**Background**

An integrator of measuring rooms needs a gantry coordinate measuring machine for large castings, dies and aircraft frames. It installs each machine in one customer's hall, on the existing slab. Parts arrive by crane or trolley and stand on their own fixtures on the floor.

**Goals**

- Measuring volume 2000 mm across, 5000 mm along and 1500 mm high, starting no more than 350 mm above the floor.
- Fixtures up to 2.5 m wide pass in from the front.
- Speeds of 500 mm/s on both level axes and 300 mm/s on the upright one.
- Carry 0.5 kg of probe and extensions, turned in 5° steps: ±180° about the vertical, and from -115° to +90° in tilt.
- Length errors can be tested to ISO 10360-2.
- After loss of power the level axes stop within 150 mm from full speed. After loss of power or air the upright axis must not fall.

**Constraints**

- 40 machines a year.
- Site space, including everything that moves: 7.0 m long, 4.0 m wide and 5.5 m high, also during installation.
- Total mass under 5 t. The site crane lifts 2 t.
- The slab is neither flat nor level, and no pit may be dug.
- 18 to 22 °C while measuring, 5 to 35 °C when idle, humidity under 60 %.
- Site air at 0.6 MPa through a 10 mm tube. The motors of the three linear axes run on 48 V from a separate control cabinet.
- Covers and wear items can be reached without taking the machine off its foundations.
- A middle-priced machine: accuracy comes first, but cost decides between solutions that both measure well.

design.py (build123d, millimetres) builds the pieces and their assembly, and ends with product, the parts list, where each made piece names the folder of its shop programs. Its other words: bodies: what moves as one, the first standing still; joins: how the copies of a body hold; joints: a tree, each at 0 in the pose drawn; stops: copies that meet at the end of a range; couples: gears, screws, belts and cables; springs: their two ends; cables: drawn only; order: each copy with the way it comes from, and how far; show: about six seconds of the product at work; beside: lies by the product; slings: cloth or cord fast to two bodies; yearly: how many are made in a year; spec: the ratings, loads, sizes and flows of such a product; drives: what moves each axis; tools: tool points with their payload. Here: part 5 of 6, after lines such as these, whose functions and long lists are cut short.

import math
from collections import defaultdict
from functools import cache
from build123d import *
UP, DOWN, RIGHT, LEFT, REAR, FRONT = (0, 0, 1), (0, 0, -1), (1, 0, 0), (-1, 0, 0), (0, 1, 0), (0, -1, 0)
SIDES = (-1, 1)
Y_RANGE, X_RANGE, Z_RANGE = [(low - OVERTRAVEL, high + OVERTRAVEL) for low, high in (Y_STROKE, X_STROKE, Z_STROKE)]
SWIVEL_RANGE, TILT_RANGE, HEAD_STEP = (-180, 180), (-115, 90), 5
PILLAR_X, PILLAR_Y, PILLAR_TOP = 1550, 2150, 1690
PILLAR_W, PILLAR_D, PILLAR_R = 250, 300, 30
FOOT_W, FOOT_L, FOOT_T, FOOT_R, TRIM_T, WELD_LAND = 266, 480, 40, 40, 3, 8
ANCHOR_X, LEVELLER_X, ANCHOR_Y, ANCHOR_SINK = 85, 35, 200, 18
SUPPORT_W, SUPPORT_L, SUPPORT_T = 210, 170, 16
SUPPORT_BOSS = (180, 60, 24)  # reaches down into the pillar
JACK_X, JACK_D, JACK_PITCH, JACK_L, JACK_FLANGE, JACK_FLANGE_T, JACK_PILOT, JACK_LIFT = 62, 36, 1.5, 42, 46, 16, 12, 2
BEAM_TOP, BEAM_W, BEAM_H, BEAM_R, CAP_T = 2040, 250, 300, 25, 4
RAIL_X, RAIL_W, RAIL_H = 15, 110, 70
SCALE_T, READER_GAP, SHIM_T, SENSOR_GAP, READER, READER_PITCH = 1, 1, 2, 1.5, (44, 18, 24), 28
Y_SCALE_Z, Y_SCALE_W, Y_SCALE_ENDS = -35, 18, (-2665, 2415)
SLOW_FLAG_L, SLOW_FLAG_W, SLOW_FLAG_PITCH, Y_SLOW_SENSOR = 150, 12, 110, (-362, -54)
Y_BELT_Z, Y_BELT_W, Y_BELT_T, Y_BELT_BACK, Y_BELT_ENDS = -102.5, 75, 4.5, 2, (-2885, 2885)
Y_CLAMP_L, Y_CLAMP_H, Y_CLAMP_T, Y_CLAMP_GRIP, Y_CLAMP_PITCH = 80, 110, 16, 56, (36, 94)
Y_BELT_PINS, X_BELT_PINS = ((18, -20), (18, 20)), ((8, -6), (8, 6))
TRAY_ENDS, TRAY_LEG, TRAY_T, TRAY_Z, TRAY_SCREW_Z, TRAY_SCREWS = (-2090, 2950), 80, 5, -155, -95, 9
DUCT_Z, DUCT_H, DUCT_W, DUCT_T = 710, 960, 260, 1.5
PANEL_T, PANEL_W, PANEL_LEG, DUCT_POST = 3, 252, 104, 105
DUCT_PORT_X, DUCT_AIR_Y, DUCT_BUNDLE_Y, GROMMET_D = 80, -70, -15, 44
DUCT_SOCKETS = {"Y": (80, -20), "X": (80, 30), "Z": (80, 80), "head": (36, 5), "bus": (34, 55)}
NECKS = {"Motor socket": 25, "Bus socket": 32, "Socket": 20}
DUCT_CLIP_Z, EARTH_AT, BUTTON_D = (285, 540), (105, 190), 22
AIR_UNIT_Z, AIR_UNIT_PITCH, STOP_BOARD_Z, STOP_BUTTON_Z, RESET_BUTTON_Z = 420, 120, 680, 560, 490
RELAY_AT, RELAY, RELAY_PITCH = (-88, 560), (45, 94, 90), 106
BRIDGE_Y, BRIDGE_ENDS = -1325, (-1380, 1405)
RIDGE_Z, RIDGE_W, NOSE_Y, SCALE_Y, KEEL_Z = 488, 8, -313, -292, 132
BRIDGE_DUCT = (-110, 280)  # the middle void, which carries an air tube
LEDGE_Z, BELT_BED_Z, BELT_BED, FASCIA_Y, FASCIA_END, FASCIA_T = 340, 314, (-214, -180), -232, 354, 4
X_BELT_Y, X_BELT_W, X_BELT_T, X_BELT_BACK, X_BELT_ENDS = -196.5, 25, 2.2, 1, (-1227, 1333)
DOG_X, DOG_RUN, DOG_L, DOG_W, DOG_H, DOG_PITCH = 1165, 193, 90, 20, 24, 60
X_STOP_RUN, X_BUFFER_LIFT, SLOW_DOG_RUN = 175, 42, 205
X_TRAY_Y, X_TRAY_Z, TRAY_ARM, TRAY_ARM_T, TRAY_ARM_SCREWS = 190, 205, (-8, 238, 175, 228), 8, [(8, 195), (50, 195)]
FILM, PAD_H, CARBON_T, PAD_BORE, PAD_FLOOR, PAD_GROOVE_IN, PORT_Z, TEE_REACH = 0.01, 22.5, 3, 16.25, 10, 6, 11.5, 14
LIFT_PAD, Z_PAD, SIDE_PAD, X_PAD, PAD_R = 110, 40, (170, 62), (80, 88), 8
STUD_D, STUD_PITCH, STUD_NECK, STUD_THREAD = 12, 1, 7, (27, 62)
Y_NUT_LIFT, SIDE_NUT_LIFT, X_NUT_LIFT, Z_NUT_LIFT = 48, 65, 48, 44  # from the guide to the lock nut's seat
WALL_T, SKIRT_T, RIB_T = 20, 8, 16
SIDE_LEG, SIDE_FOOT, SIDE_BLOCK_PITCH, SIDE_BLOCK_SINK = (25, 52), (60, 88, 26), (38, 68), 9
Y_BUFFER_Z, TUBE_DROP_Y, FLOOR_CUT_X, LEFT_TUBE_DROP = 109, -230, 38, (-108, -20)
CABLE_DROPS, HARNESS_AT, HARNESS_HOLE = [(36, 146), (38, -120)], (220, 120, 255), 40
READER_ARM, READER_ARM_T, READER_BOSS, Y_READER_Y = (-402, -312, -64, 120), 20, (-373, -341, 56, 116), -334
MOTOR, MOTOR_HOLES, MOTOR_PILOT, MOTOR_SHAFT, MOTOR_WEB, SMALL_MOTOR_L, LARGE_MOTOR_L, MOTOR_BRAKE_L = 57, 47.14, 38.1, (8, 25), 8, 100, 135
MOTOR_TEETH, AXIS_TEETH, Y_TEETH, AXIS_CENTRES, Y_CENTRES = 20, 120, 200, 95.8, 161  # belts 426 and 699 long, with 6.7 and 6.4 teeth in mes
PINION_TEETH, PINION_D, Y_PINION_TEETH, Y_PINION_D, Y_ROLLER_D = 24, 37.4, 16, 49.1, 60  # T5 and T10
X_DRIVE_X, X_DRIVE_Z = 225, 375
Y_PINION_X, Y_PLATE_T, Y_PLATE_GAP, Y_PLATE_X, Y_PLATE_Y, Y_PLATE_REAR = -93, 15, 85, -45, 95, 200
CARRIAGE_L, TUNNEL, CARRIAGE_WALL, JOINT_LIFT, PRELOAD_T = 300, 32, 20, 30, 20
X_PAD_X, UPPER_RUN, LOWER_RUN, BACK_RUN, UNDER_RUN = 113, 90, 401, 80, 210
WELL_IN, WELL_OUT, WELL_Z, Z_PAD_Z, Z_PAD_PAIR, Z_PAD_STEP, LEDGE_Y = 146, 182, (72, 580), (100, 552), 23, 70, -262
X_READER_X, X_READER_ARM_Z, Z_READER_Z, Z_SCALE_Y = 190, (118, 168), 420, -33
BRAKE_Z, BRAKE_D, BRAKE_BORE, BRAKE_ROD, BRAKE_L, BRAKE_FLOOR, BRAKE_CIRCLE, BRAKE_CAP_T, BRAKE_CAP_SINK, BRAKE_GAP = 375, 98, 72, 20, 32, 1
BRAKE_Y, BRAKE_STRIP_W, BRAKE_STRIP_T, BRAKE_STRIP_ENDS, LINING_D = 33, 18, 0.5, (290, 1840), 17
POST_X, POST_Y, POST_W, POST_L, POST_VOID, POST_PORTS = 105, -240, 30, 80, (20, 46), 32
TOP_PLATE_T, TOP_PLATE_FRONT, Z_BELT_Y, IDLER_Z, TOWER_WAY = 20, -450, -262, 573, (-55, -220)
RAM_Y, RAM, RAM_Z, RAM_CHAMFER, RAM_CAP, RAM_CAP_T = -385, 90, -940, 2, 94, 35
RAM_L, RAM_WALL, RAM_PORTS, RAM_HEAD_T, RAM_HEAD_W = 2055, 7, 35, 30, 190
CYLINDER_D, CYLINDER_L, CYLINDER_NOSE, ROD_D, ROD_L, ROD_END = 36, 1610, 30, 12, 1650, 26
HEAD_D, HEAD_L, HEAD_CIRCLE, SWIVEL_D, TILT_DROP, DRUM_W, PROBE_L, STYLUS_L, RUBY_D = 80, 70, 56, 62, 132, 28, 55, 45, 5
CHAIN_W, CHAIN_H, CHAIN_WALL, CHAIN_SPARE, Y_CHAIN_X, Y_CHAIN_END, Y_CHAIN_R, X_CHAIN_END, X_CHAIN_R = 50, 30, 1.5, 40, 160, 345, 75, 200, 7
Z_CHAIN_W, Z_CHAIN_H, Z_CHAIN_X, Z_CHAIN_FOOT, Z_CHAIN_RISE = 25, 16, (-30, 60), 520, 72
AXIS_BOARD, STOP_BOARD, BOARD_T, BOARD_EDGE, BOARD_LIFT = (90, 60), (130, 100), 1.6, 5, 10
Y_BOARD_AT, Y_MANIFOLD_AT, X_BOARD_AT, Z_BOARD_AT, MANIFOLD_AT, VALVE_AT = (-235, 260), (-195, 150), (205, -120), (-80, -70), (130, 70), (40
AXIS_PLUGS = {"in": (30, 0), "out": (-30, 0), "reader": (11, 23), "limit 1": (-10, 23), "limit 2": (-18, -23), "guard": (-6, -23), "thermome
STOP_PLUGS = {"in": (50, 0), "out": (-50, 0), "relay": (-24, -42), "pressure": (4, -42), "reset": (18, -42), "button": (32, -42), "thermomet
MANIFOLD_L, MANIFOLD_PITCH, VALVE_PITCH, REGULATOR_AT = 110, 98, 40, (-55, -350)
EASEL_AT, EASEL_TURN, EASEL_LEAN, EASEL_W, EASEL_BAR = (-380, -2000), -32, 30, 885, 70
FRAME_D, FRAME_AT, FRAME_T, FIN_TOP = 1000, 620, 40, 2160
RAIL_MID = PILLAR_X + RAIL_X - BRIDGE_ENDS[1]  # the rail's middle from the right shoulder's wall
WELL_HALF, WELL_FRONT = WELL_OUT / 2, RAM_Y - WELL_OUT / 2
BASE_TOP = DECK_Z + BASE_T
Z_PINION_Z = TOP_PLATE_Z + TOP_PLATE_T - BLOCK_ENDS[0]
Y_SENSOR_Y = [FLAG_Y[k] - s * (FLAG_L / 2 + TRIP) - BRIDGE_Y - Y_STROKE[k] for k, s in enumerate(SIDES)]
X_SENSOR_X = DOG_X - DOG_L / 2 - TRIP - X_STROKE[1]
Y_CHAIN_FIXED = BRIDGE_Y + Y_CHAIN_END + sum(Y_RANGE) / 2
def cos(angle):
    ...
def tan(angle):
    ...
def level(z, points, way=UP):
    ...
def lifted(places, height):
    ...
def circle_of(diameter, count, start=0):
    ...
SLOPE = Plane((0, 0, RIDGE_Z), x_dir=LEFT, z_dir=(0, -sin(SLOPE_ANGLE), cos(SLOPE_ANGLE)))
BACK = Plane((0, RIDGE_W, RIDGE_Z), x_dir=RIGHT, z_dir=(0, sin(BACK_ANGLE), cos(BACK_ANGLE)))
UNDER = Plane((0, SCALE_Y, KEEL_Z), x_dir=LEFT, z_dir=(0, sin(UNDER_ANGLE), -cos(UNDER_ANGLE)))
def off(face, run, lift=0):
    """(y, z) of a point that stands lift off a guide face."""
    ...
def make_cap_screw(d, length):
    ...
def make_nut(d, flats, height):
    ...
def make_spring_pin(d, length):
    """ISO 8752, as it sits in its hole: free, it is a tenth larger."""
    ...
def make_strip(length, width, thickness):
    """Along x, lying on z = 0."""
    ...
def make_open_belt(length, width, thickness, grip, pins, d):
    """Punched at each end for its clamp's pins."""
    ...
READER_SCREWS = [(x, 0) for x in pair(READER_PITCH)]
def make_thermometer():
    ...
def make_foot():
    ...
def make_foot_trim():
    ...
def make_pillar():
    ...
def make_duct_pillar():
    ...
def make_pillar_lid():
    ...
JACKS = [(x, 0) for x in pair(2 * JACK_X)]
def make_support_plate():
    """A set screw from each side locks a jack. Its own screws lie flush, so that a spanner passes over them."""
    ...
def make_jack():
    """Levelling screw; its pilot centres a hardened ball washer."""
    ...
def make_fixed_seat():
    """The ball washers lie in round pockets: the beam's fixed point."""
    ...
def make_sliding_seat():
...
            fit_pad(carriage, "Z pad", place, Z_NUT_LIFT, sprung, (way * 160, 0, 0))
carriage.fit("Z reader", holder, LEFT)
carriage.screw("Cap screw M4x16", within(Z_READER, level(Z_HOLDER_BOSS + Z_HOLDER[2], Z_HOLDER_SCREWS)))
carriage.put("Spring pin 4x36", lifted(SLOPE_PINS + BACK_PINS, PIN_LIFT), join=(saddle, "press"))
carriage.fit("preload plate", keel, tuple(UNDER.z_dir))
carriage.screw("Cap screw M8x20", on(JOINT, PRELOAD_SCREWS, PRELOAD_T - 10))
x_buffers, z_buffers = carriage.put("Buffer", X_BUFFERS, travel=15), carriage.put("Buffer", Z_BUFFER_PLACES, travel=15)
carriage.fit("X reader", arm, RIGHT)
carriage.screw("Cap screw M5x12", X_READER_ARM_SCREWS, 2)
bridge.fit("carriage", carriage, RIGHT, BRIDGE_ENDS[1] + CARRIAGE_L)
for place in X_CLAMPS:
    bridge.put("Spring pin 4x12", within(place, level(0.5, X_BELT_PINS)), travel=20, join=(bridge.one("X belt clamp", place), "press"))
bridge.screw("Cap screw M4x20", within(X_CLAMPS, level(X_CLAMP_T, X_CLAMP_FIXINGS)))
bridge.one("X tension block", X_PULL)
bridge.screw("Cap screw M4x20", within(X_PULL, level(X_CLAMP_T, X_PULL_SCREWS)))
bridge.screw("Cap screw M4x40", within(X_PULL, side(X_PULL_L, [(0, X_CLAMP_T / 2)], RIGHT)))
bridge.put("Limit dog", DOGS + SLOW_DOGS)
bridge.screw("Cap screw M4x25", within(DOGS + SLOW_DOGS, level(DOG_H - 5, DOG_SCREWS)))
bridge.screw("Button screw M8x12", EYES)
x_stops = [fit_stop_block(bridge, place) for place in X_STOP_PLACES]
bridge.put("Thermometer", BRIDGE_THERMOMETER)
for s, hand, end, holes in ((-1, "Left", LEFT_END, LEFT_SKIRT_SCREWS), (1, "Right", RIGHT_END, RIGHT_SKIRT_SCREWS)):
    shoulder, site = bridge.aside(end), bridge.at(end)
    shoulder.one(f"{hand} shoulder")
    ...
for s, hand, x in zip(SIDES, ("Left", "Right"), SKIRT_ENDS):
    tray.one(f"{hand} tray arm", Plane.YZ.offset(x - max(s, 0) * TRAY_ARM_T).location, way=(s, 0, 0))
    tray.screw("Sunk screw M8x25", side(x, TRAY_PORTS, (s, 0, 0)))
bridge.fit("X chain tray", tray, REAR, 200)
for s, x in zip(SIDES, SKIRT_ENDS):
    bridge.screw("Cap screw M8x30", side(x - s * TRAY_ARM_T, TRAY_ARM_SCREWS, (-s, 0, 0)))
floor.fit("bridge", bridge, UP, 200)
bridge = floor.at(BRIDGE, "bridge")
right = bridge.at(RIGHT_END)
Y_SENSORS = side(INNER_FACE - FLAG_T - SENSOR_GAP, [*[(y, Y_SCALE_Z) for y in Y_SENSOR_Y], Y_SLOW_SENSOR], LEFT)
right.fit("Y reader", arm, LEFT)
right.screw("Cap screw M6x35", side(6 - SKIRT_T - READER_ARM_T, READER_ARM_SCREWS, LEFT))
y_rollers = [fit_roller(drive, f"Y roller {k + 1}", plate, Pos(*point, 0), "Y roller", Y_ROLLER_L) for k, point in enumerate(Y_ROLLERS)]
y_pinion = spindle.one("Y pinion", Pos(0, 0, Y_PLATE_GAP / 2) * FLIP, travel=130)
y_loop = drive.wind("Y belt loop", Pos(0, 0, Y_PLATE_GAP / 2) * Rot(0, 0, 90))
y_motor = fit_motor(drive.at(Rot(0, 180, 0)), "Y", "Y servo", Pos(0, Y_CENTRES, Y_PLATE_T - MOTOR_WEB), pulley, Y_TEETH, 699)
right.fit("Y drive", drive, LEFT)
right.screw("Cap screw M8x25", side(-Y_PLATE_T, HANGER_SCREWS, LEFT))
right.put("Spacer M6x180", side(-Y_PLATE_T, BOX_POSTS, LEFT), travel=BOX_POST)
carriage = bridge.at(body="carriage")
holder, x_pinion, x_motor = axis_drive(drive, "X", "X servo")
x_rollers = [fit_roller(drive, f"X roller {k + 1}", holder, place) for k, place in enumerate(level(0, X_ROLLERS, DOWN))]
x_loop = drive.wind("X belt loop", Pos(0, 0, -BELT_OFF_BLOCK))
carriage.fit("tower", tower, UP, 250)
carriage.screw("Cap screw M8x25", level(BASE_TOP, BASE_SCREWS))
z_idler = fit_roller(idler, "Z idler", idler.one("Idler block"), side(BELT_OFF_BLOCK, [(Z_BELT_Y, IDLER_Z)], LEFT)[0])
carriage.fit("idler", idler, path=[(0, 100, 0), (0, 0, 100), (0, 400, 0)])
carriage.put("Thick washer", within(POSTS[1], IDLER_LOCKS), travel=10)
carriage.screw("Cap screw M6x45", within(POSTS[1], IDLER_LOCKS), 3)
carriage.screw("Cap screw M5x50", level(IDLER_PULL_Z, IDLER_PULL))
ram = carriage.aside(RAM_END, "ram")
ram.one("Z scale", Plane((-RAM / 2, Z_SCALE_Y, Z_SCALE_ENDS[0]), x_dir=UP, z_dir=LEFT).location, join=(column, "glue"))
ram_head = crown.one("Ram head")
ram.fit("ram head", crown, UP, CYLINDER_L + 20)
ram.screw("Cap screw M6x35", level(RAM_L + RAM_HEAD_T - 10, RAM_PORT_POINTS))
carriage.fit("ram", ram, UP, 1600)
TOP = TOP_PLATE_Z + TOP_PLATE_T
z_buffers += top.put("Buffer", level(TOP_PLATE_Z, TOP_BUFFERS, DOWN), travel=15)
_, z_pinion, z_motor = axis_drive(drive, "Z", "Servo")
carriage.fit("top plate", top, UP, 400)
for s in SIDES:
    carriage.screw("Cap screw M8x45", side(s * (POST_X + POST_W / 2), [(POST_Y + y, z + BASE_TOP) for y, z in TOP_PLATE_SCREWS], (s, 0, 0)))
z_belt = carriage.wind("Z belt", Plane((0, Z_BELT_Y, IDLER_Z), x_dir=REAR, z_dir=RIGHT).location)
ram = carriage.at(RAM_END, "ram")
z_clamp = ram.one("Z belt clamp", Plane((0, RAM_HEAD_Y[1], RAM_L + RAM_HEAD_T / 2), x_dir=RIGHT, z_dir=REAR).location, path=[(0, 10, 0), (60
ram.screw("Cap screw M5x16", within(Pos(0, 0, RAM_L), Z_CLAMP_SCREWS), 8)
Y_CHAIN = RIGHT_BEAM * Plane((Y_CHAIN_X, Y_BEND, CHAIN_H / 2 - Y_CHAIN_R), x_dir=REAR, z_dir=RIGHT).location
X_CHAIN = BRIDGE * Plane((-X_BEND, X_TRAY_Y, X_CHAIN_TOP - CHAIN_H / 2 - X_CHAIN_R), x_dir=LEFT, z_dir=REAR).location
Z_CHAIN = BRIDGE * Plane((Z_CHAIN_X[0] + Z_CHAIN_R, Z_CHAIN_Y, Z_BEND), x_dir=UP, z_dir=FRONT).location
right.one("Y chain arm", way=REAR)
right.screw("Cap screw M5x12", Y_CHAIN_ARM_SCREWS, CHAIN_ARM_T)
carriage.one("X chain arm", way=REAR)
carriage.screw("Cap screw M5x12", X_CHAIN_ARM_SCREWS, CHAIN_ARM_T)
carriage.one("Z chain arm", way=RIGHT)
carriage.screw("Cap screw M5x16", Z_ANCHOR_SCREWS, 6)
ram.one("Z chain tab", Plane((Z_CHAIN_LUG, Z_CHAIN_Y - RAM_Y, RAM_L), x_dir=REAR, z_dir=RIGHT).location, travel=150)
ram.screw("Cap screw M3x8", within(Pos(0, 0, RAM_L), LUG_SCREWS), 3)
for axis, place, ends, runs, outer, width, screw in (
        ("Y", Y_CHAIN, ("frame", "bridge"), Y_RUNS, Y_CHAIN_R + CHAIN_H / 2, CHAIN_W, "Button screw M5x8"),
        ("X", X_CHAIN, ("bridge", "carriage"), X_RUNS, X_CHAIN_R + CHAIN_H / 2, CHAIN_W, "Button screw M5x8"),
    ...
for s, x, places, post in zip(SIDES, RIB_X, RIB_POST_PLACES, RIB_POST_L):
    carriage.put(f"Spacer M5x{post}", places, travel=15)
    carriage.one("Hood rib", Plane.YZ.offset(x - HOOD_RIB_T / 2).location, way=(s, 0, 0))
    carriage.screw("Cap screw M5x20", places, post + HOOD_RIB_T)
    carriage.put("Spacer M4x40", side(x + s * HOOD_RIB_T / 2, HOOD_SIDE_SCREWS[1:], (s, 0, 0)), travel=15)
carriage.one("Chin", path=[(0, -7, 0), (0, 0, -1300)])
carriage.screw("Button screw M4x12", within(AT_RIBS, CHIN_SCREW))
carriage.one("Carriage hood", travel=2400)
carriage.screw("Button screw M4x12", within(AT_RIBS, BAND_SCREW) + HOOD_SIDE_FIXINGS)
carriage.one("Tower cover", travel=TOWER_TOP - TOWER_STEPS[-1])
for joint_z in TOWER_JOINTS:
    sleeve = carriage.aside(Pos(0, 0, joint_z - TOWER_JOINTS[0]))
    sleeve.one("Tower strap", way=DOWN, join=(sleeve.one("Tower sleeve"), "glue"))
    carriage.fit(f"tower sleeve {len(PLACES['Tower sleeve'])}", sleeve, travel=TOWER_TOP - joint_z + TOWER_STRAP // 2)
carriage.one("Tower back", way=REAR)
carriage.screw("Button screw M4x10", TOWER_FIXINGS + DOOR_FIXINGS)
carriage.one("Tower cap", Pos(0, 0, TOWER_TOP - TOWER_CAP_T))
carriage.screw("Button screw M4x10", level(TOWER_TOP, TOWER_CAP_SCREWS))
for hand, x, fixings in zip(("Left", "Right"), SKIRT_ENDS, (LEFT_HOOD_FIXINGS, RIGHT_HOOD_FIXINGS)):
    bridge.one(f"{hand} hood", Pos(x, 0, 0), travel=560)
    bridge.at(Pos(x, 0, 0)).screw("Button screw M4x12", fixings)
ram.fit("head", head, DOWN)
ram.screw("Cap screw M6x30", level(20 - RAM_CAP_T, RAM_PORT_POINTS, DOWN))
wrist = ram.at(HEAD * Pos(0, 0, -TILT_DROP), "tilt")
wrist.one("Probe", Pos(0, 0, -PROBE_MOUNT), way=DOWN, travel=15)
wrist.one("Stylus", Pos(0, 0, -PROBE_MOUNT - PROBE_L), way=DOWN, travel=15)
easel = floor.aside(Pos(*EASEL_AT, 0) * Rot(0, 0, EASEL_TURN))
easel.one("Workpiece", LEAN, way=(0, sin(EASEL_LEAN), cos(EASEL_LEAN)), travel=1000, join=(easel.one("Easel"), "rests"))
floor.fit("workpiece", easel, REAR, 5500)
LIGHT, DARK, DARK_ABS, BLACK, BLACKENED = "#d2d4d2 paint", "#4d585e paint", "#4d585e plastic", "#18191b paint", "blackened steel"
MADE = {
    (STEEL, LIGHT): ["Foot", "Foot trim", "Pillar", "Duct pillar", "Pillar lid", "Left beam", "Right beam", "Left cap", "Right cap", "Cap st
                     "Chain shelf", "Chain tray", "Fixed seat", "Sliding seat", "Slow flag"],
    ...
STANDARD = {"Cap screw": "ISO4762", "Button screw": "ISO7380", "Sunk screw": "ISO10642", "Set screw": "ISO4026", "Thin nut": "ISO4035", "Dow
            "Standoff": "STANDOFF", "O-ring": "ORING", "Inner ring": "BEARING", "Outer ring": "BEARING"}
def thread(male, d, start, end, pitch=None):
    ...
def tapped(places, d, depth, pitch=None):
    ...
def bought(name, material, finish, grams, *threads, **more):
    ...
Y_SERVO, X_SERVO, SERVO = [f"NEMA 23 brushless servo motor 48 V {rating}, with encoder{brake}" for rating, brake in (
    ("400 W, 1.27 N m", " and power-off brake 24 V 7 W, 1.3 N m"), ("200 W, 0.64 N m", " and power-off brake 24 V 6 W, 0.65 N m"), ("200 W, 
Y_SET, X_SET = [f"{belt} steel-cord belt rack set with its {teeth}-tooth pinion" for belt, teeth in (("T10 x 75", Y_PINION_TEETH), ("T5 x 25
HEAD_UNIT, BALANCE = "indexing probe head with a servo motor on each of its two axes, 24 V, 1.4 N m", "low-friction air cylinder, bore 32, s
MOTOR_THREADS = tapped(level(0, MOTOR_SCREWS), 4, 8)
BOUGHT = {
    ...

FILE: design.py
    "Y servo shaft": bought(Y_SERVO, "steel", "steel", 21),
    "X servo": bought(X_SERVO, "aluminium", BLACK, 1450, *MOTOR_THREADS),
    "X servo shaft": bought(X_SERVO, "steel", "steel", 21),
    "Servo": bought(SERVO, "aluminium", BLACK, 1100, *MOTOR_THREADS),
    "Servo shaft": bought(SERVO, "steel", "steel", 21),
    "Motor pulley": bought("3MGT timing pulley, 20 teeth, for a 15 belt, bore 8 with keyway", "steel", "steel", 35, *tapped(PULLEY_SET_SCREW, 3, 5)),
    "Roller sleeve": bought("spacer sleeve 8.2 x 12 x 13", "steel", "zinc steel", 6),
    "Y roller sleeve": bought("spacer sleeve 8.2 x 12 x 63", "steel", "zinc steel", 30),
    "Timing belt 426": bought("426-3MGT-15 timing belt", "rubber CR", "black rubber", 18),
    "Timing belt 699": bought("699-3MGT-15 timing belt", "rubber CR", "black rubber", 30),
    "Y belt": bought(Y_SET, "TPU", "black rubber", 2000),
    "Y belt loop": bought(Y_SET, "TPU", "black rubber", 100),
    "Y pinion": bought(Y_SET, "aluminium", "aluminium", 340),

    "X belt": bought(X_SET, "TPU", "black rubber", 150),
    "X belt loop": bought(X_SET, "TPU", "black rubber", 12),
    "X pinion": bought(X_SET, "aluminium", "aluminium", 80),
    "Z belt": bought(f"endless T5 x 25 steel-cord timing belt, {2 * (Z_PINION_Z - IDLER_Z) + 5 * PINION_TEETH:g} long", "TPU", "black rubber", 200),
    "Z pinion": bought("T5 timing pulley, 24 teeth, bore 12 with keyway", "aluminium", "aluminium", 80),
    "Y chain": bought("cable chain, 50 x 30, bend radius 75", "PA6", "black plastic", 550, flexible=True),
    "X chain": bought("cable chain, 50 x 30, bend radius 70", "PA6", "black plastic", 250, flexible=True),
    "Z chain": bought("cable chain, 25 x 16, bend radius 45", "PA6", "black plastic", 180, flexible=True),
    **{f"{axis} scale": bought(f"self-adhesive gold tape scale with reference mark, 20 micron pitch, {axis} axis", "steel", "gold", grams) for axis, grams in (("Y", 300), ("X", 150), ("Z", 50))},
    "Reader": bought("optical read head 5 V 0.6 W, 0.1 micron, RS-422 outputs A, B and reference", "zinc", "black plastic", 45, *tapped(level(0, READER_SCREWS), 3, 9)),
    "Reader shim": bought("laminated peel shim 44 x 18 x 3, leaves of 0.05, peeled to about 2", "stainless steel", "stainless steel", 12),
    "Limit sensor": bought("inductive sensor M8 x 1, 24 V, normally closed, range 3 on all metals", "brass", "nickel", 18, thread(True, 8, 0, 48, 1)),
    "Flat sensor": bought("flat inductive sensor 40 x 12 x 8, 24 V, normally closed, range 8 on all metals from its narrow side", "PBT-GF30", "black plastic", 12),
    "Thermometer": bought("screw-in digital temperature sensor M6, 1-Wire, 5 V, calibrated to 0.1 K", "stainless steel", "stainless steel", 8, thread(True, 6, 0, -8)),
    **{kind: bought(f"keyed round panel socket, M{neck} x 1.5, {contacts}", "brass", "nickel", 4 * neck, thread(True, neck, 0, -16, 1.5))
       for (kind, neck), contacts in zip(NECKS.items(), ("M23 hybrid insert: 4 contacts of 28 A, 2 of 7 A, 8 screened for the encoder", "48 contacts of 3 A", "12 contacts of 3 A"))},
    **{f"Lock nut M{d}x1.5": bought(f"lock nut M{d} x 1.5 for a gland or socket", "brass", "nickel", d // 2, thread(False, d, 0, 5, 1.5)) for d in (25, 32)},
    "Safety relay": bought("two-channel safety relay 24 V 3 W, forced contacts, monitored reset; one contact opens at once and two after 0.5 s", "PA6", "yellow plastic", 320),
    "Stop button": bought("latching emergency stop button for a 22.3 hole, 24 V 3 A, two forced break contacts", "PA6", "red plastic", 60, thread(True, BUTTON_D, 0, -16, 1)),
    "Reset button": bought("flush push button for a 22.3 hole, 24 V 3 A, normally open", "PA6", "blue plastic", 35, thread(True, BUTTON_D, 0, -16, 1)),
    "Button nut": bought("fixing nut M22 x 1 for a push button", "PA6", "black plastic", 2, thread(False, BUTTON_D, 0, 7, 1)),
    "Earth lug": bought("crimp ring terminal M5, 2.5 mm2", "copper", "tin", 1),
    "Head base": bought(HEAD_UNIT, "aluminium", "aluminium", 520, *tapped(level(0, HEAD_SCREWS), 5, 11)),
    "Head swivel": bought(HEAD_UNIT, "aluminium", "aluminium", 280),
    "Head drum": bought(HEAD_UNIT, "aluminium", "dark grey paint", 120, thread(False, 8, -PROBE_MOUNT, 9 - PROBE_MOUNT)),
    "Probe": bought("touch-trigger probe, M8 mount, M3 stylus", "stainless steel", "stainless steel", 24, thread(True, 8, 0, 6), thread(False, 3, -PROBE_L, 6 - PROBE_L)),
    "Stylus": bought("M3 stylus with a 5 mm ruby ball", "stainless steel", "stainless steel", 3, thread(True, 3, 0, 4)),
    "Workpiece": bought("aircraft fuselage frame", "aluminium", "aluminium", 22000, prop=True),
    "Easel": bought("fixture of aluminium profiles", "aluminium", "aluminium", 18000, prop=True),
}
PIECES = {name: {"folder": name.lower().replace(" ", "_"), "material": material, "finish": finish} for (material, finish), names in MADE.items() for name in names}
PIECES |= {kind: {"bought": f"{STANDARD[family]} {size}"} for kind in PLACES for family, _, size in [kind.rpartition(" ")] if family in STANDARD}
PIECES |= BOUGHT

# Fine threads, and threads between two made pieces.
PLANNED = {
    "Jack": [thread(True, JACK_D, -JACK_L, -4, JACK_PITCH)],
    "Support plate": tapped(level(SUPPORT_T, JACKS), JACK_D, SUPPORT_T + SUPPORT_BOSS[2], JACK_PITCH),
    "Ball stud": [thread(True, STUD_D, *STUD_THREAD, STUD_PITCH)],
    "Left shoulder": tapped(lifted(LEFT_LIFT_PAD, Y_NUT_LIFT), STUD_D, 18, STUD_PITCH),
    "Right shoulder": tapped(lifted(RIGHT_LIFT_PADS, Y_NUT_LIFT), STUD_D, 18, STUD_PITCH),
    "Side pad block": tapped(SIDE_STUD, STUD_D, SIDE_LEG[0], STUD_PITCH),
    "Preload plate": tapped(level(PRELOAD_T, [(s * X_PAD_X, UNDER_RUN) for s in SIDES]), STUD_D, PRELOAD_T, STUD_PITCH),
    "Carriage body": tapped(lifted(UPPER_PADS + LOWER_PADS + BACK_PADS, X_NUT_LIFT) + lifted(WELL_PADS, Z_NUT_LIFT), STUD_D, 14, STUD_PITCH),
}
for name, threads in PLANNED.items():
    PIECES[name]["threads"] = threads

# ================================================================ motion
PROBE_REACH = PROBE_MOUNT + PROBE_L + STYLUS_L
TILT_AT, STYLUS_TIP = wrist.point((0, 0, 0)), wrist.point((0, 0, -PROBE_REACH))
AXES = [
    {"name": "Y", "type": "slide", "on": "frame", "moves": "bridge", "at": right.point((RAIL_MID, 0, RAIL_H)), "axis": REAR, "range": Y_RANGE},
    {"name": "X", "type": "slide", "on": "bridge", "moves": "carriage", "at": bridge.point((0, X_BELT_Y, BELT_BED_Z)), "axis": RIGHT, "range": X_RANGE},
    {"name": "Z", "type": "slide", "on": "carriage", "moves": "ram", "at": bridge.point((0, RAM_Y, BRAKE_Z)), "axis": UP, "range": Z_RANGE},
    {"name": "swivel", "type": "hinge", "on": "ram", "moves": "swivel", "at": TILT_AT, "axis": UP, "range": SWIVEL_RANGE},
    {"name": "tilt", "type": "hinge", "on": "swivel", "moves": "tilt", "at": TILT_AT, "axis": RIGHT, "range": TILT_RANGE},
]
Y_FEED, FEED = Y_PINION_TEETH * 10, PINION_TEETH * 5  # mm for one turn of a pinion
COUPLES += [
    {"follows": "Y shaft", "drive": "Y", "ratio": 360 / Y_FEED, "between": [y_pinion, y_loop], "unit": True},
    {"follows": "X shaft", "drive": "X", "ratio": 360 / FEED, "between": [x_pinion, x_loop], "unit": True},
    {"follows": "Z shaft", "drive": "Z", "between": [z_clamp, z_pinion], "belt": z_belt},
    {"follows": "Z idler", "drive": "Z shaft", "between": [z_idler, z_pinion], "belt": z_belt},
    *[{"follows": f"{axis} roller {k + 1}", "drive": axis, "ratio": s * 360 / (math.pi * d), "between": [roller, loop], "friction": True}
      for axis, rollers, loop, d, s in (("Y", y_rollers, y_loop, Y_ROLLER_D, 1), ("X", x_rollers, x_loop, PINION_D, -1)) for k, roller in enumerate(rollers)],
]
STOPS = [{"joint": axis, "at": at, "between": [buffer, stop]} for axis, ends, buffers, stops in
         (("Y", Y_RANGE, y_buffers, y_stops), ("X", X_RANGE, x_buffers, x_stops), ("Z", Z_RANGE, z_buffers[::2], [ram_head] * 2)) for at, buffer, stop in zip(ends, buffers, stops)]


def probing(x, y):
    """The head indexes to the step nearest to square, and the ball comes up to a rib at (x, y), touches it and backs off."""
    moves, swivel, tilt = [], round(EASEL_TURN / HEAD_STEP) * HEAD_STEP, 90 - EASEL_LEAN
    ball = (Pos(*TILT_AT) * Rot(0, 0, swivel) * Rot(tilt, 0, 0) * Pos(0, 0, -PROBE_REACH)).position
    for gap, seconds in ((90, 1), (0.1, 0.3), (90, 0.3)):
        shift = (easel.frame * LEAN * Pos(x, y, FRAME_T + RUBY_D / 2 + gap)).position - ball
        moves.append({"move": {**dict(zip("XYZ", plain(shift))), "swivel": swivel, "tilt": tilt}, "seconds": seconds})
    return moves


# ================================================================ cables and air lines
def beside(points, offset):
    """The corners of a line that runs beside the given one; offset is square to its first leg."""
    points, offset = [Vector(point) for point in points], Vector(offset)
    ways = [(b - a).normalized() for a, b in zip(points, points[1:])]
    line = [points[0] + offset]
    for point, a, b in zip(points[1:], ways, [*ways[1:], ways[-1]]):
        offset -= a * (offset.dot(a + b) / a.dot(a + b))
        line.append(point + offset)
        offset -= b * offset.dot(b)
    return [tuple(point) for point in line]


def cable(d, finish, *stretches):
    """Each stretch is a bench and the corners of the way on its body; from one body to the next the cable lies in a chain."""
    through = []
    for (bench, *points), (onward, *_) in zip(stretches, [*stretches[1:], stretches[-1]]):
        points = [Vector(bench.point(point)) for point in points]
        if onward.body != bench.body:
            chain = {"frame": Y_CHAIN, "bridge": X_CHAIN, "carriage": Z_CHAIN}[bench.body]
            _, run, lane = (chain.inverse() * Pos(points[-1])).position
            points[-1:] = [(chain * Pos(x, y, lane)).position for x, y in [*circle_of(-2 * run / cos(15), 12, -75)[:6], (-30, -run)]]
        ways = [(b - a).normalized() for a, b in zip(points, points[1:])]
        marks = [(points[0], ways[0])]
        for point, a, b in zip(points[1:], ways, ways[1:]):
            reach = 3.2 * d * tan(a.get_angle(b) / 2)
            marks += [(point - a * reach, a), (point + b * reach, b)] if reach > 0.5 else [(point, b)] * (reach > 0.05)
        through += [[bench.body, plain(point), plain(way)] for point, way in [*marks, (points[-1], ways[-1])]]
    CABLES.append({"d": d, "finish": finish, "through": through})


def plug(board, name, rise, plugs=AXIS_PLUGS):
    """From a plug on a board straight out of it."""
    return [tuple((board * Pos(*plugs[name], BOARD_LIFT + BOARD_T + z)).position) for z in (0, rise)]


def outlet(manifold, k, s, reach):
    return [tuple((manifold * Pos(MANIFOLD_PORTS[k][0], s * y, 14)).position) for y in (10, 12 + reach)]


def tee(pad, kind, along=0):
    """A point on the tube that runs through a pad's tee."""
    return tuple((pad * tee_place(kind) * Pos(0, along, TEE_REACH)).position)


def over(face, x, run, lift):
    return x, *off(face, run, lift)


CABLES, MOTOR_LEAD, SIGNAL, EARTH, AIR = [], "orange plastic", "dark grey plastic", "green plastic", "blue plastic"
left = bridge.at(LEFT_END)
LANES = {"Y": (12, -1.5), "X": (-6.5, 4.5), "Z": (-6.5, -4.5), "bus": (3, 6), "air": (2, -4), "head": (-1, -10.5)}
RISER_X, CHAIN_X, (HX, HY, HZ), X_LANE_Z = Y_CHAIN_X - PILLAR_W / 2, PILLAR_X + Y_CHAIN_X - BRIDGE_ENDS[1], HARNESS_AT, X_TRAY_Z + POST_W / 2 + CHAIN_H / 2
TRAY_LANE_Z = BEAM_TOP + TRAY_Z + TRAY_T + CHAIN_H / 2 - DUCT_Z
Z_PLUG_Z = Z_PINION_Z + AXIS_CENTRES + MOTOR / 2 + 7
RISER = [(RISER_X, 0, 880), (RISER_X, 0, TRAY_LANE_Z), (RISER_X, PILLAR_Y + Y_CHAIN_FIXED, TRAY_LANE_Z)]
SHOULDER_WAY = [(CHAIN_X, Y_CHAIN_END, CHAIN_H / 2), (CHAIN_X, 270, CHAIN_H / 2), (CHAIN_X, 270, HZ), (HX, 270, HZ), (HX, HY, HZ), (-70, HY, HZ), (-230, X_TRAY_Y, X_LANE_Z),
                (-330, X_TRAY_Y, X_LANE_Z), (X_CHAIN_END - BRIDGE_ENDS[1], X_TRAY_Y, X_LANE_Z)]
CARRIAGE_WAY = [(X_CHAIN_END, X_TRAY_Y, X_CHAIN_TOP - CHAIN_H / 2), (275, X_TRAY_Y, X_CHAIN_TOP - CHAIN_H / 2), (*BASE_PORTS[0], 415), (*BASE_PORTS[0], 470)]
TOWER_LANES = {"Z": (TOWER_WAY[0] + 3, TOWER_WAY[1]), "air": (TOWER_WAY[0] - 5, TOWER_WAY[1] + 2.5), "switch": (TOWER_WAY[0] - 5, TOWER_WAY[1] - 2.5)}
up = {name: beside(RISER, (u, v, 0)) for name, (u, v) in LANES.items()}
via = {name: beside(SHOULDER_WAY, (u, 0, v)) for name, (u, v) in LANES.items()}
into = {name: beside(CARRIAGE_WAY, (0, way[-1][1] - X_TRAY_Y, X_LANE_Z - way[-1][2])) for name, way in via.items()}


def from_socket(name):
    u, v = LANES[name]
    return duct, (*DUCT_SOCKETS[name], 16), (*DUCT_SOCKETS[name], 70), *[(DUCT_PORT_X + u, DUCT_BUNDLE_Y + v, z) for z in (260, 790)], *up[name]


def above(point, z):
    return *point[:2], z


def stop_plug(name, rise):
    return plug(STOP_BOARD_SEAT, name, rise, STOP_PLUGS)


# The controller, its amplifiers and their two contactors stand in a cabinet of their own, and reach the five sockets.
# 48 V from each amplifier to its own motor socket: Y 10 A (20 peak), X and Z 5 A (limited to 10 peak). One hybrid cable runs to each servo, with phases and earth (Y 1.5 mm2, X and Z 0.75),
# the screened encoder pairs and, for Y and X, 24 V 0.3 A to the motor's brake. The cabinet's earth goes from the Y socket to a screw of its own in the pillar.
# 24 V, 3 A, from the controller to the bus socket, and through the stop board's fuse onto the bus: 17 twisted pairs in a screen, which run to the Y, X and Z boards in turn.
# 5 V, 0.15 A, from the converter of each axis board to its read head. A, B and the reference mark return as RS-422 pairs, terminated in the controller.
# Both channels of the safety relay run through the stop button, the air unit's pressure switch and the stop button of the operator's jog box. When one opens, the amplifiers are told
# at once to brake; 0.5 s later the contactors cut the 48 V and the motors' brakes, which then close, as they do in a power cut. The reservoir keeps the pads afloat so long.
# Only the reset button starts the relay again, and only if both contactors have dropped.
# The ram's brake valve, 24 V 2 W, is fed by way of the bus only while the safety relay holds, the balance has its pressure, and the controller reports that the Z servo holds.
# The head's two motors and the probe have one cable from their socket to the head, 24 V 1.5 A.
cable(11, MOTOR_LEAD, from_socket("Y"),
      (right, *via["Y"][:4], (via["Y"][3][0], CABLE_DROPS[0][1], via["Y"][3][2]), (*CABLE_DROPS[0], via["Y"][3][2]), (*CABLE_DROPS[0], 45), (7, 156, 6), (7, 197, -28), (Y_PINION_X + 9, 197, -28)))
cable(9, MOTOR_LEAD, from_socket("X"), (right, *via["X"]),
      (carriage, *into["X"][:-1], above(into["X"][-1], 505.5), (272, 0, 505.5), (272, -147, 505.5), (X_DRIVE_X + 9, -147, 505.5)))
cable(9, MOTOR_LEAD, from_socket("Z"), (right, *via["Z"]),
      (carriage, *into["Z"][:-1], above(into["Z"][-1], 566), (135, -40, 566), (60, -150, 560), (TOWER_LANES["Z"][0], -150, 560), (*TOWER_LANES["Z"], 560), (*TOWER_LANES["Z"], Z_PLUG_Z),
       (TOWER_LANES["Z"][0], Z_BELT_Y + 9, Z_PLUG_Z)))
Z_WAY = [(X_TRAY_Y - 20, -105, 501), (112, -150, 490), (100, -290, 440), (100, Z_CHAIN_Y, 440), (Z_CHAIN_X[1], Z_CHAIN_Y, 440), (Z_CHAIN_X[1], Z_CHAIN_Y, Z_CHAIN_FOOT)]
CROWN = RAM_L + RAM_HEAD_T
RAM_DOWN = [(Z_CHAIN_X[0], Z_CHAIN_Y - RAM_Y, CROWN + Z_CHAIN_RISE), (Z_CHAIN_X[0], Z_CHAIN_Y - RAM_Y, CROWN + 18)]
cable(5, SIGNAL, from_socket("head"), (right, *via["head"]), (carriage, *into["head"], (190, 45, 501), *Z_WAY),
      (ram, *RAM_DOWN, (*RAM_WAY, CROWN + 18), (*RAM_WAY, 380), (0, 0, 200), (0, 0, -RAM_CAP_T - 10)))

cable(3.5, EARTH, (duct, (DUCT_PORT_X - 8, DUCT_SOCKETS["Y"][1], 16), (DUCT_PORT_X - 8, DUCT_SOCKETS["Y"][1], 50), (PANEL_T + 2.5, 80, 80), (PANEL_T + 2.5, 80, 140),
                   (PANEL_T + 2.5, EARTH_AT[0], 155), (PANEL_T + 2.5, EARTH_AT[0], EARTH_AT[1] - 17)))
cable(11, SIGNAL, (duct, (*DUCT_SOCKETS["bus"], 16), (*DUCT_SOCKETS["bus"], 120), *[(DUCT_PORT_X, STOP_PLUGS["in"][0], z) for z in (280, STOP_BOARD_Z)], stop_plug("in", 0)[0]))
cable(10, SIGNAL, (duct, *stop_plug("out", 40), (54, -50, 780), *up["bus"]), (right, *via["bus"][:4], (via["bus"][3][0], plug(Y_BOARD, "in", 0)[0][1], via["bus"][3][2]), *plug(Y_BOARD, "in", 60)[::-1]))
cable(10, SIGNAL, (right, *plug(Y_BOARD, "out", 170), (205, -120, 285), (205, via["bus"][4][1], 285), (90, *via["bus"][5][1:]), *via["bus"][5:]),
      (carriage, *into["bus"][:-1], above(into["bus"][-1], 580), *plug(X_BOARD, "in", 38)[::-1]))
cable(10, SIGNAL, (carriage, *plug(X_BOARD, "out", 38), *plug(Z_BOARD, "in", 38)[::-1]))

for name, z, x in (("button", STOP_BUTTON_Z, 45), ("reset", RESET_BUTTON_Z, 38)):
    cable(4, SIGNAL, (duct, (DUCT_PORT_X, DUCT_W / 2 - 42, z), (DUCT_PORT_X, 68, z), (x, 68, z + 30), *stop_plug(name, x - 13.6)[::-1]))
cable(4, SIGNAL, (duct, (36, 60, AIR_UNIT_Z + 36), (36, 60, 490), (36, 4, 570), *stop_plug("pressure", 22)[::-1]))
cable(7, SIGNAL, (duct, (42, RELAY_AT[0], RELAY_AT[1] + RELAY[1] / 2), (42, RELAY_AT[0], STOP_BOARD_Z + STOP_PLUGS["relay"][1]), *stop_plug("relay", 28)[::-1]))
for k, (s, place) in enumerate(zip(SIDES, BEAM_THERMOMETERS)):
    y, z = place.position.Y + PILLAR_Y, BEAM_TOP + place.position.Z - DUCT_Z
    x = RISER_X + 4 * s
    cable(3, SIGNAL, (duct, (12, y, z), (x, y, z), (x, 13, z), (x, 13, 860), (44, STOP_PLUGS[f"thermometer {k + 1}"][0], 775), *stop_plug(f"thermometer {k + 1}", 30)[::-1]))

# Y board: reader, both limit sensors, the slow-zone sensor and the bridge beam's thermometer.
DROP, SENSOR_L = CABLE_DROPS[1], 53
TO_Y_BOARD, TAIL_X = [(DROP[0], DROP[1] - 50, 20), (*DROP, 20), (*DROP, 160), (75, DROP[1] - 10, 215), (75, DROP[1] - 30, 320)], Y_SENSORS[0].position.X - SENSOR_L
UNDER_Y_BOARD = [(*DROP, 160), (75, DROP[1] - 10, 215), (75, DROP[1] - 60, 215)]
cable(4.5, SIGNAL, (right, (8, Y_READER_Y, Y_SCALE_Z + READER[1] / 2), (8, Y_READER_Y, 20), *beside(TO_Y_BOARD, (-4, 0, 0)), *plug(Y_BOARD, "reader", 40)[::-1]))
cable(3, SIGNAL, (right, (TAIL_X, Y_SENSOR_Y[0], Y_SCALE_Z), (-52, Y_SENSOR_Y[0], Y_SCALE_Z), (-52, -425, Y_SCALE_Z), (10, -425, -10), (10, -400, 25), *TO_Y_BOARD, *plug(Y_BOARD, "limit 1", 46)[::-1]))
cable(3, SIGNAL, (right, (TAIL_X, *Y_SLOW_SENSOR), (-52, *Y_SLOW_SENSOR), (-52, -430, Y_SLOW_SENSOR[1]), (14, -430, -10), (14, -400, 25), (DROP[0] + 4, DROP[1] - 50, 20), (DROP[0] + 4, DROP[1] - 2, 20),
                  *beside(UNDER_Y_BOARD, (4, -2, 0)), *plug(Y_BOARD, "guard", 46)[::-1]))
cable(3, SIGNAL, (right, (TAIL_X, Y_SENSOR_Y[1], Y_SCALE_Z), (-52, Y_SENSOR_Y[1], Y_SCALE_Z), (-52, Y_SENSOR_Y[1] - 20, 0), (-52, -102, 0), (10, -102, 0), (30, -85, 24), (DROP[0] + 3, DROP[1] + 3, 50),
                  *beside(UNDER_Y_BOARD, (3, 3, 0)), *plug(Y_BOARD, "limit 2", 52)[::-1]))
cable(3, SIGNAL, (right, over(BACK, -75, 110, 12), over(BACK, -75, 110, 40), (-45, *via["Y"][4][1:]), (200, *via["Y"][4][1:]), (200, plug(Y_BOARD, "thermometer", 0)[0][1], 238), plug(Y_BOARD, "thermometer", 0)[0]))

# X board: reader, both limit sensors and the slow-zone sensor. Z board: reader, both limit sensors, the balance's pressure switch, the ram's thermometer and the brake valve.
(PX, PY), (QX, QY) = BASE_PORTS[1:]
cable(4.5, SIGNAL, (carriage, (X_READER_X - 10, -316, X_SCALE_Z + READER[1] / 2), (X_READER_X - 10, -316, 168), over(SLOPE, 172, 446, 12), over(SLOPE, 164, 420, 46), over(SLOPE, 164, 120, 46), (PX - 4, PY - 8, 500),
                    (PX - 4, PY - 8, 562), *plug(X_BOARD, "reader", 20)[::-1]))
SENSOR_TAIL = DOG_H + SENSOR_GAP + SENSOR_L
cable(3, SIGNAL, (carriage, *[over(BACK, X_SENSOR_X, SLOW_DOG_RUN, SENSOR_TAIL + lift) for lift in (0, 12)], (X_SENSOR_X, 130, 420), (162, 125, 440), (PX + 6, 40, 500), (PX + 6, PY + 6, 500), (PX + 6, PY + 6, 574),
                  *plug(X_BOARD, "guard", 32)[::-1]))
cable(3, SIGNAL, (carriage, over(SLOPE, X_SENSOR_X, DOG_RUN, SENSOR_TAIL), over(SLOPE, X_SENSOR_X, DOG_RUN, SENSOR_TAIL + 12), (158, -130, 470), (PX + 3, PY - 8, 495), (PX + 3, PY - 8, 568),
                  *plug(X_BOARD, "limit 1", 26)[::-1]))

cable(3, SIGNAL, (carriage, over(SLOPE, -X_SENSOR_X, DOG_RUN, SENSOR_TAIL), over(SLOPE, -X_SENSOR_X, DOG_RUN, SENSOR_TAIL + 12), (QX - 8, QY, 490), (QX - 8, QY, 566), (-20, -112, 566),
                  (150, -98, 566), *plug(X_BOARD, "limit 2", 23)[::-1]))
cable(4.5, SIGNAL, (carriage, (-67, RAM_Y + Z_SCALE_Y + 4, Z_READER_Z + READER[0] / 2), (-67, RAM_Y + Z_SCALE_Y + 4, 596), (-67, -290, 596), (-67, -240, 560), (-67, -120, 560), *plug(Z_BOARD, "reader", 18)[::-1]))
for k, z in enumerate(Z_SENSOR_Z):
    x, y, z = 4 - POST_X + POST_W / 2, POST_Y + 6.5 - POST_L / 2, BASE_TOP + z - 20
    cable(3, SIGNAL, (carriage, (x, y, z), *[(x, y, z - 12), (x, y + 22, z - 36)][:2 * k], (x, y + 22 * k, 552 + 6 * k), (x, -130, 552 + 6 * k), *plug(Z_BOARD, f"limit {k + 1}", 20)[::-1]))
cable(3, SIGNAL, (carriage, *plug(Z_BOARD, "thermometer", 14), (QX + 8, QY, 557), (QX + 8, QY, 503), (-112, -290, 503), (-112, Z_CHAIN_Y + 6, 503), (-60, Z_CHAIN_Y + 6, 452), (Z_CHAIN_X[1], Z_CHAIN_Y + 6, 452), (Z_CHAIN_X[1], Z_CHAIN_Y + 6, Z_CHAIN_FOOT)),
      (ram, *beside(RAM_DOWN, (0, 6, 0)), (RAM_THERMOMETER[0], -30, CROWN + 22), (*RAM_THERMOMETER, CROWN + 22), (*RAM_THERMOMETER, CROWN + 12)))
cable(3, SIGNAL, (carriage, *plug(Z_BOARD, "valve", 24), (-10, VALVE_AT[1], 567), (VALVE_AT[0] - 11, VALVE_AT[1], 567)))
RX, RY = REGULATOR_AT
cable(3, SIGNAL, (carriage, *plug(Z_BOARD, "guard", 28), (*TOWER_LANES["switch"], 570), (*TOWER_LANES["switch"], TOP + 20), (RX, RY + 50, TOP + 20), (RX, RY + 14, TOP + 20)))

# Air: 0.6 MPa to the air unit, and 0.55 MPa from there through the shoulder's manifold to the carriage's.
(MY, MZ), MX = Y_MANIFOLD_AT, WALL_T + 14
cable(10, AIR, (duct, (DUCT_PORT_X, DUCT_AIR_Y, 10), (DUCT_PORT_X, DUCT_AIR_Y, 150), (DUCT_PORT_X, -116, 250), (30, -116, 340), (30, -116, AIR_UNIT_Z), (30, -80, AIR_UNIT_Z)))
cable(8, AIR, (duct, (30, 80, AIR_UNIT_Z), (30, 110, AIR_UNIT_Z), (30, 110, 720), (RISER_X, 0, 810), *up["air"]),
      (right, *via["air"][:4], (via["air"][3][0], -112, via["air"][3][2]), (120, MY + 75, MZ), (MX, MY + 75, MZ), (MX, MY + 38, MZ)))
cable(8, AIR, (right, (MX, MY - 38, MZ), (MX, MY - 75, MZ), (240, MY - 75, MZ), (240, -130, 235), (240, via["air"][4][1], 235), (90, *via["air"][5][1:]), *via["air"][5:]),
      (carriage, *into["air"][:-1], above(into["air"][-1], BASE_TOP + 14), (200, MANIFOLD_AT[1], BASE_TOP + 14), (MANIFOLD_AT[0] + 38, MANIFOLD_AT[1], BASE_TOP + 14)))
for k, (s, pads, (x, y)) in enumerate([(s, pads, drop) for pads, drop in zip((INNER_PADS, OUTER_PADS, RIGHT_LIFT_PADS), TUBE_DROPS) for s in SIDES]):
    end, start, z = tee(pads[s > 0], "Lift pad" if pads is RIGHT_LIFT_PADS else "Side pad"), outlet(Y_MANIFOLD, k, 1, 16 + 5 * k), RAIL_H + PORT_Z
    last = (end[0] - 8, *end[1:]) if pads is RIGHT_LIFT_PADS else above(end, end[2] + 8)
    cable(4, AIR, (right, *start, (x, y + 3 * s, start[1][2]), (x, y + 3 * s, z), (x, end[1], z), last))
LEFT_TEE = tee(LEFT_LIFT_PAD[0], "Lift pad")
start = outlet(Y_MANIFOLD, 6, 1, 16)
cable(4, AIR, (right, *start, (60, BRIDGE_DUCT[0], 230), (60, *BRIDGE_DUCT), (-100, *BRIDGE_DUCT)),
      (left, (100, *BRIDGE_DUCT), (LEFT_TUBE_DROP[0], *BRIDGE_DUCT), (*LEFT_TUBE_DROP, 230), (*LEFT_TUBE_DROP, LEFT_TEE[2]), (LEFT_TUBE_DROP[0], *LEFT_TEE[1:]), (LEFT_TEE[0] - 8, *LEFT_TEE[1:])))

# Each of these tubes threads the tees of its pads, one after the other.
END = X_PAD_X + X_PAD[1] / 2 + 4
(_, *upper), (_, *lower), (_, *back), (_, *under) = [tee(pads[0], "X pad") for pads in (UPPER_PADS, LOWER_PADS, BACK_PADS, UNDER_PADS)]
cable(4, AIR, (carriage, *outlet(MANIFOLD, 6, -1, 20), (PX - 8, upper[0], 545), (PX - 8, *upper), (-END, *upper), (-END, 0, RIDGE_Z + 18), over(BACK, -END, 20, 14), (-END, *back), (X_PAD_X - 8, *back)))
cable(4, AIR, (carriage, *outlet(MANIFOLD, 5, -1, 20), (PX - 12, PY, 545), (PX - 12, PY, 500), over(SLOPE, END, 120, 46), over(SLOPE, END, 425, 46), (END, *lower), (-END, *lower),
               (-END, lower[0], 108), over(UNDER, -END, 30, 14), (-END, *under), (X_PAD_X - 8, *under)))
RING = RAM / 2 + PORT_Z
for k, z in enumerate(Z_PAD_Z):
    z, x = z + Z_PAD / 2 + TEE_REACH, -62 - 12 * k
    inner = z - SIDES[k] * Z_PAD_STEP
    way_in = [(x, RAM_Y + RING, 597), (x, RAM_Y + RING, z)] if k == 0 else [(x, RAM_Y + RING, z)]
    cable(4, AIR, (carriage, *outlet(MANIFOLD, k, -1, 14 + 6 * k), (-25 - 5 * k, 25, 545), (-25 - 5 * k, -150, 545), (x, -215, 545), (x, -285, way_in[0][2]), *way_in,
                   (RING, RAM_Y + RING, z), (RING, RAM_Y - RING, z), (-RING, RAM_Y - RING, z), (-RING, RAM_Y + 35, z),
                   (-RING, RAM_Y + 35, inner), (-RING, RAM_Y - RING, inner), (RING, RAM_Y - RING, inner), (RING, RAM_Y - 8, inner)))
VX, VY = VALVE_AT
cable(4, AIR, (carriage, *outlet(MANIFOLD, 2, -1, 32), (VX, 26, BASE_TOP + 12), (VX, VY + 8, BASE_TOP + 12)))
for s in SIDES:
    x = s * (WELL_HALF + BRAKE_FLOOR + 5)
    down = [(QX, QY + 8, BASE_TOP + 12), (QX, QY + 8, 490), (x, -200, 475)] if s < 0 else [(PX - 12, PY - 5, BASE_TOP + 12), (PX - 12, PY - 5, 503), (158, -110, 495), (x, -160, 478)]
    cable(4, AIR, (carriage, (VX, VY - 8, BASE_TOP + 12), (VX, VY - 35, BASE_TOP + 12), *([(-10, -125, BASE_TOP + 12)] if s < 0 else []), *down, (x, -255, 440), (x, -255, BRAKE_Z), (x, RAM_Y + BRAKE_Y + BRAKE_D / 2 + 6, BRAKE_Z)))
cable(4, AIR, (carriage, *outlet(MANIFOLD, 3, -1, 14), (120, -60, 545), (60, -172, 545), (TOWER_LANES["air"][0], -172, 545), (*TOWER_LANES["air"], 545), (*TOWER_LANES["air"], TOP + 12),
               (RX, RY + 50, TOP + 12), (RX, RY + 8, TOP + 12)))
cable(4, AIR, (carriage, (RX, RY - 8, TOP + 12), (RX, RAM_Y, TOP + 12), (RX, RAM_Y, TOP + 62), (0, RAM_Y, TOP + 62), (0, RAM_Y, TOP + ROD_END + 6)))

# Beyond the tubes, the air runs from a tee into its pad's ring groove, and from a fitting under its brake's piston.
FLOWS = [{"of": "air", "bar": 5.5, "in": bench.point(start), "out": bench.point(end), "bore": 1.5} for bench, start, end in (
    (left.at(LEFT_LIFT_PAD[0]), (LIFT_PAD / 2 + 8, 0, PORT_Z), (PAD_GROOVE_IN - LIFT_PAD / 2, 0, CARBON_T + 0.5)),
    (carriage.at(BRAKES[0]), (BRAKE_D / 2 + 8, 0, BRAKE_FLOOR + 5), (-BRAKE_BORE / 3, 0, BRAKE_FLOOR + 5)))]

if __name__ == "__main__":
    assembly = Compound(children=[
        *[place * make_foot() for place in PLACES["Foot"]],  # Foot
        *[place * make_pillar() for place in PLACES["Pillar"]],  # Pillar
        *[place * make_pillar_lid() for place in PLACES["Pillar lid"]],  # Pillar lid
        *[place * make_foot_trim() for place in PLACES["Foot trim"]],  # Foot trim
        *[place * make_support_plate() for place in PLACES["Support plate"]],  # Support plate
        *[place * make_jack() for place in PLACES["Jack"]],  # Jack
        *[place * make_duct_pillar() for place in PLACES["Duct pillar"]],  # Duct pillar
        *[place * make_left_beam() for place in PLACES["Left beam"]],  # Left beam
        *[place * make_track() for place in PLACES["Track"]],  # Track
        *[place * make_fixed_seat() for place in PLACES["Fixed seat"]],  # Fixed seat
        *[place * make_sliding_seat() for place in PLACES["Sliding seat"]],  # Sliding seat
        *[place * make_left_cap() for place in PLACES["Left cap"]],  # Left cap
        *[place * make_cap_strap() for place in PLACES["Cap strap"]],  # Cap strap
        *[place * make_hatch() for place in PLACES["Hatch"]],  # Hatch
        *[place * make_right_beam() for place in PLACES["Right beam"]],  # Right beam
        *[place * make_rail() for place in PLACES["Rail"]],  # Rail
        *[place * make_right_cap() for place in PLACES["Right cap"]],  # Right cap
        *[place * make_limit_flag() for place in PLACES["Limit flag"]],  # Limit flag
        *[place * make_slow_flag() for place in PLACES["Slow flag"]],  # Slow flag
        *[place * make_y_belt_clamp() for place in PLACES["Y belt clamp"]],  # Y belt clamp
        *[place * make_y_tension_block() for place in PLACES["Y tension block"]],  # Y tension block
        *[place * make_chain_tray() for place in PLACES["Chain tray"]],  # Chain tray
        *[place * make_chain_shelf() for place in PLACES["Chain shelf"]],  # Chain shelf
        *[place * make_stop_block() for place in PLACES["Stop block"]],  # Stop block
        *[place * make_duct_panel() for place in PLACES["Duct panel"]],  # Duct panel
        *[place * make_stop_board() for place in PLACES["Stop board"]],  # Stop board
        *[place * make_duct_cover() for place in PLACES["Duct cover"]],  # Duct cover
        *[place * make_bridge_beam() for place in PLACES["Bridge beam"]],  # Bridge beam
        *[place * make_belt_shelf() for place in PLACES["Belt shelf"]],  # Belt shelf
        *[place * make_carriage_body() for place in PLACES["Carriage body"]],  # Carriage body
        *[place * make_ball_stud() for place in PLACES["Ball stud"]],  # Ball stud
        *[place * make_ball_keeper() for place in PLACES["Ball keeper"]],  # Ball keeper
        *[place * make_z_pad() for place in PLACES["Z pad"]],  # Z pad
        *[place * make_rigid_seat() for place in PLACES["Rigid seat"]],  # Rigid seat
        *[place * make_sprung_seat() for place in PLACES["Sprung seat"]],  # Sprung seat
        *[place * make_x_pad() for place in PLACES["X pad"]],  # X pad
        *[place * make_preload_plate() for place in PLACES["Preload plate"]],  # Preload plate
        *[place * make_z_reader_holder() for place in PLACES["Z reader holder"]],  # Z reader holder
        *[place * make_x_reader_arm() for place in PLACES["X reader arm"]],  # X reader arm
        *[place * make_x_belt_clamp() for place in PLACES["X belt clamp"]],  # X belt clamp
        *[place * make_x_tension_block() for place in PLACES["X tension block"]],  # X tension block
        *[place * make_limit_dog() for place in PLACES["Limit dog"]],  # Limit dog
        *[place * make_left_shoulder() for place in PLACES["Left shoulder"]],  # Left shoulder
        *[place * make_lift_pad() for place in PLACES["Lift pad"]],  # Lift pad
        *[place * make_left_skirt() for place in PLACES["Left skirt"]],  # Left skirt
        *[place * make_right_shoulder() for place in PLACES["Right shoulder"]],  # Right shoulder
        *[place * make_side_pad_block() for place in PLACES["Side pad block"]],  # Side pad block
        *[place * make_side_pad() for place in PLACES["Side pad"]],  # Side pad
        *[place * make_axis_board() for place in PLACES["Axis board"]],  # Axis board
        *[place * make_right_skirt() for place in PLACES["Right skirt"]],  # Right skirt
        *[place * make_x_chain_tray() for place in PLACES["X chain tray"]],  # X chain tray
        *[place * make_left_tray_arm() for place in PLACES["Left tray arm"]],  # Left tray arm
        *[place * make_right_tray_arm() for place in PLACES["Right tray arm"]],  # Right tray arm
        *[place * make_lift_hook() for place in PLACES["Lift hook"]],  # Lift hook
        *[place * make_reader_arm() for place in PLACES["Reader arm"]],  # Reader arm
        *[place * make_y_drive_plate() for place in PLACES["Y drive plate"]],  # Y drive plate
        *[place * make_y_drive_post() for place in PLACES["Y drive post"]],  # Y drive post
        *[place * make_y_roller_axle() for place in PLACES["Y roller axle"]],  # Y roller axle
        *[place * make_y_roller() for place in PLACES["Y roller"]],  # Y roller
        *[place * make_y_shaft() for place in PLACES["Y shaft"]],  # Y shaft
        *[place * make_y_drive_hanger() for place in PLACES["Y drive hanger"]],  # Y drive hanger
        *[place * make_y_pulley() for place in PLACES["Y pulley"]],  # Y pulley
        *[place * make_nip_guard() for place in PLACES["Nip guard"]],  # Nip guard
        *[place * make_tower_base() for place in PLACES["Tower base"]],  # Tower base
        *[place * make_left_post() for place in PLACES["Left post"]],  # Left post
        *[place * make_right_post() for place in PLACES["Right post"]],  # Right post
        *[place * make_drive_block() for place in PLACES["Drive block"]],  # Drive block
        *[place * make_drive_shaft() for place in PLACES["Drive shaft"]],  # Drive shaft
        *[place * make_bearing_cover() for place in PLACES["Bearing cover"]],  # Bearing cover
        *[place * make_axis_pulley() for place in PLACES["Axis pulley"]],  # Axis pulley
        *[place * make_roller_axle() for place in PLACES["Roller axle"]],  # Roller axle
        *[place * make_roller() for place in PLACES["Roller"]],  # Roller
        *[place * make_idler_block() for place in PLACES["Idler block"]],  # Idler block
        *[place * make_ram() for place in PLACES["Ram"]],  # Ram
        *[place * make_ram_head() for place in PLACES["Ram head"]],  # Ram head
        *[place * make_top_plate() for place in PLACES["Top plate"]],  # Top plate
        *[place * make_z_belt_clamp() for place in PLACES["Z belt clamp"]],  # Z belt clamp
        *[place * make_brake_cylinder() for place in PLACES["Brake cylinder"]],  # Brake cylinder
        *[place * make_brake_piston() for place in PLACES["Brake piston"]],  # Brake piston
        *[place * make_brake_spring() for place in PLACES["Brake spring"]],  # Brake spring
        *[place * make_brake_cap() for place in PLACES["Brake cap"]],  # Brake cap
        *[place * make_y_chain_arm() for place in PLACES["Y chain arm"]],  # Y chain arm
        *[place * make_x_chain_arm() for place in PLACES["X chain arm"]],  # X chain arm
        *[place * make_z_chain_arm() for place in PLACES["Z chain arm"]],  # Z chain arm
        *[place * make_z_chain_tab() for place in PLACES["Z chain tab"]],  # Z chain tab
        *[place * make_hood_rib() for place in PLACES["Hood rib"]],  # Hood rib
        *[place * make_chin() for place in PLACES["Chin"]],  # Chin
        *[place * make_carriage_hood() for place in PLACES["Carriage hood"]],  # Carriage hood
        *[place * make_tower_cover() for place in PLACES["Tower cover"]],  # Tower cover
        *[place * make_tower_sleeve() for place in PLACES["Tower sleeve"]],  # Tower sleeve
        *[place * make_tower_strap() for place in PLACES["Tower strap"]],  # Tower strap
        *[place * make_tower_back() for place in PLACES["Tower back"]],  # Tower back
        *[place * make_tower_cap() for place in PLACES["Tower cap"]],  # Tower cap
        *[place * make_drive_box() for place in PLACES["Drive box"]],  # Drive box
        *[place * make_left_hood() for place in PLACES["Left hood"]],  # Left hood
        *[place * make_right_hood() for place in PLACES["Right hood"]],  # Right hood
        *[place * make_ram_cap() for place in PLACES["Ram cap"]],  # Ram cap
        *[place * make_cap_screw(16, FOOT_T - ANCHOR_SINK) for place in PLACES["Anchor bolt"]],  # Anchor bolt
        *[place * make_ball_washer() for place in PLACES["Ball washer"]],  # Ball washer
        *[place * make_tie_spring() for place in PLACES["Tie spring"]],  # Tie spring
        *[place * make_strip(Y_SCALE_ENDS[1] - Y_SCALE_ENDS[0], Y_SCALE_W, SCALE_T) for place in PLACES["Y scale"]],  # Y scale
        *[place * make_open_belt(Y_BELT_ENDS[1] - Y_BELT_ENDS[0], Y_BELT_W, Y_BELT_T, Y_CLAMP_GRIP, Y_BELT_PINS, 6) for place in PLACES["Y belt"]],  # Y belt
        *[place * make_spring_pin(6, 14) for place in PLACES["Spring pin 6x14"]],  # Spring pin 6x14
        *[place * make_thermometer() for place in PLACES["Thermometer"]],  # Thermometer
        *[place * make_socket(NECKS["Socket"]) for place in PLACES["Socket"]],  # Socket
        *[place * make_socket(NECKS["Motor socket"]) for place in PLACES["Motor socket"]],  # Motor socket
        *[place * make_socket(NECKS["Bus socket"]) for place in PLACES["Bus socket"]],  # Bus socket
        *[place * make_nut(25, 30, 5) for place in PLACES["Lock nut M25x1.5"]],  # Lock nut M25x1.5
        *[place * make_nut(32, 36, 5) for place in PLACES["Lock nut M32x1.5"]],  # Lock nut M32x1.5
        *[place * make_air_inlet() for place in PLACES["Air inlet"]],  # Air inlet
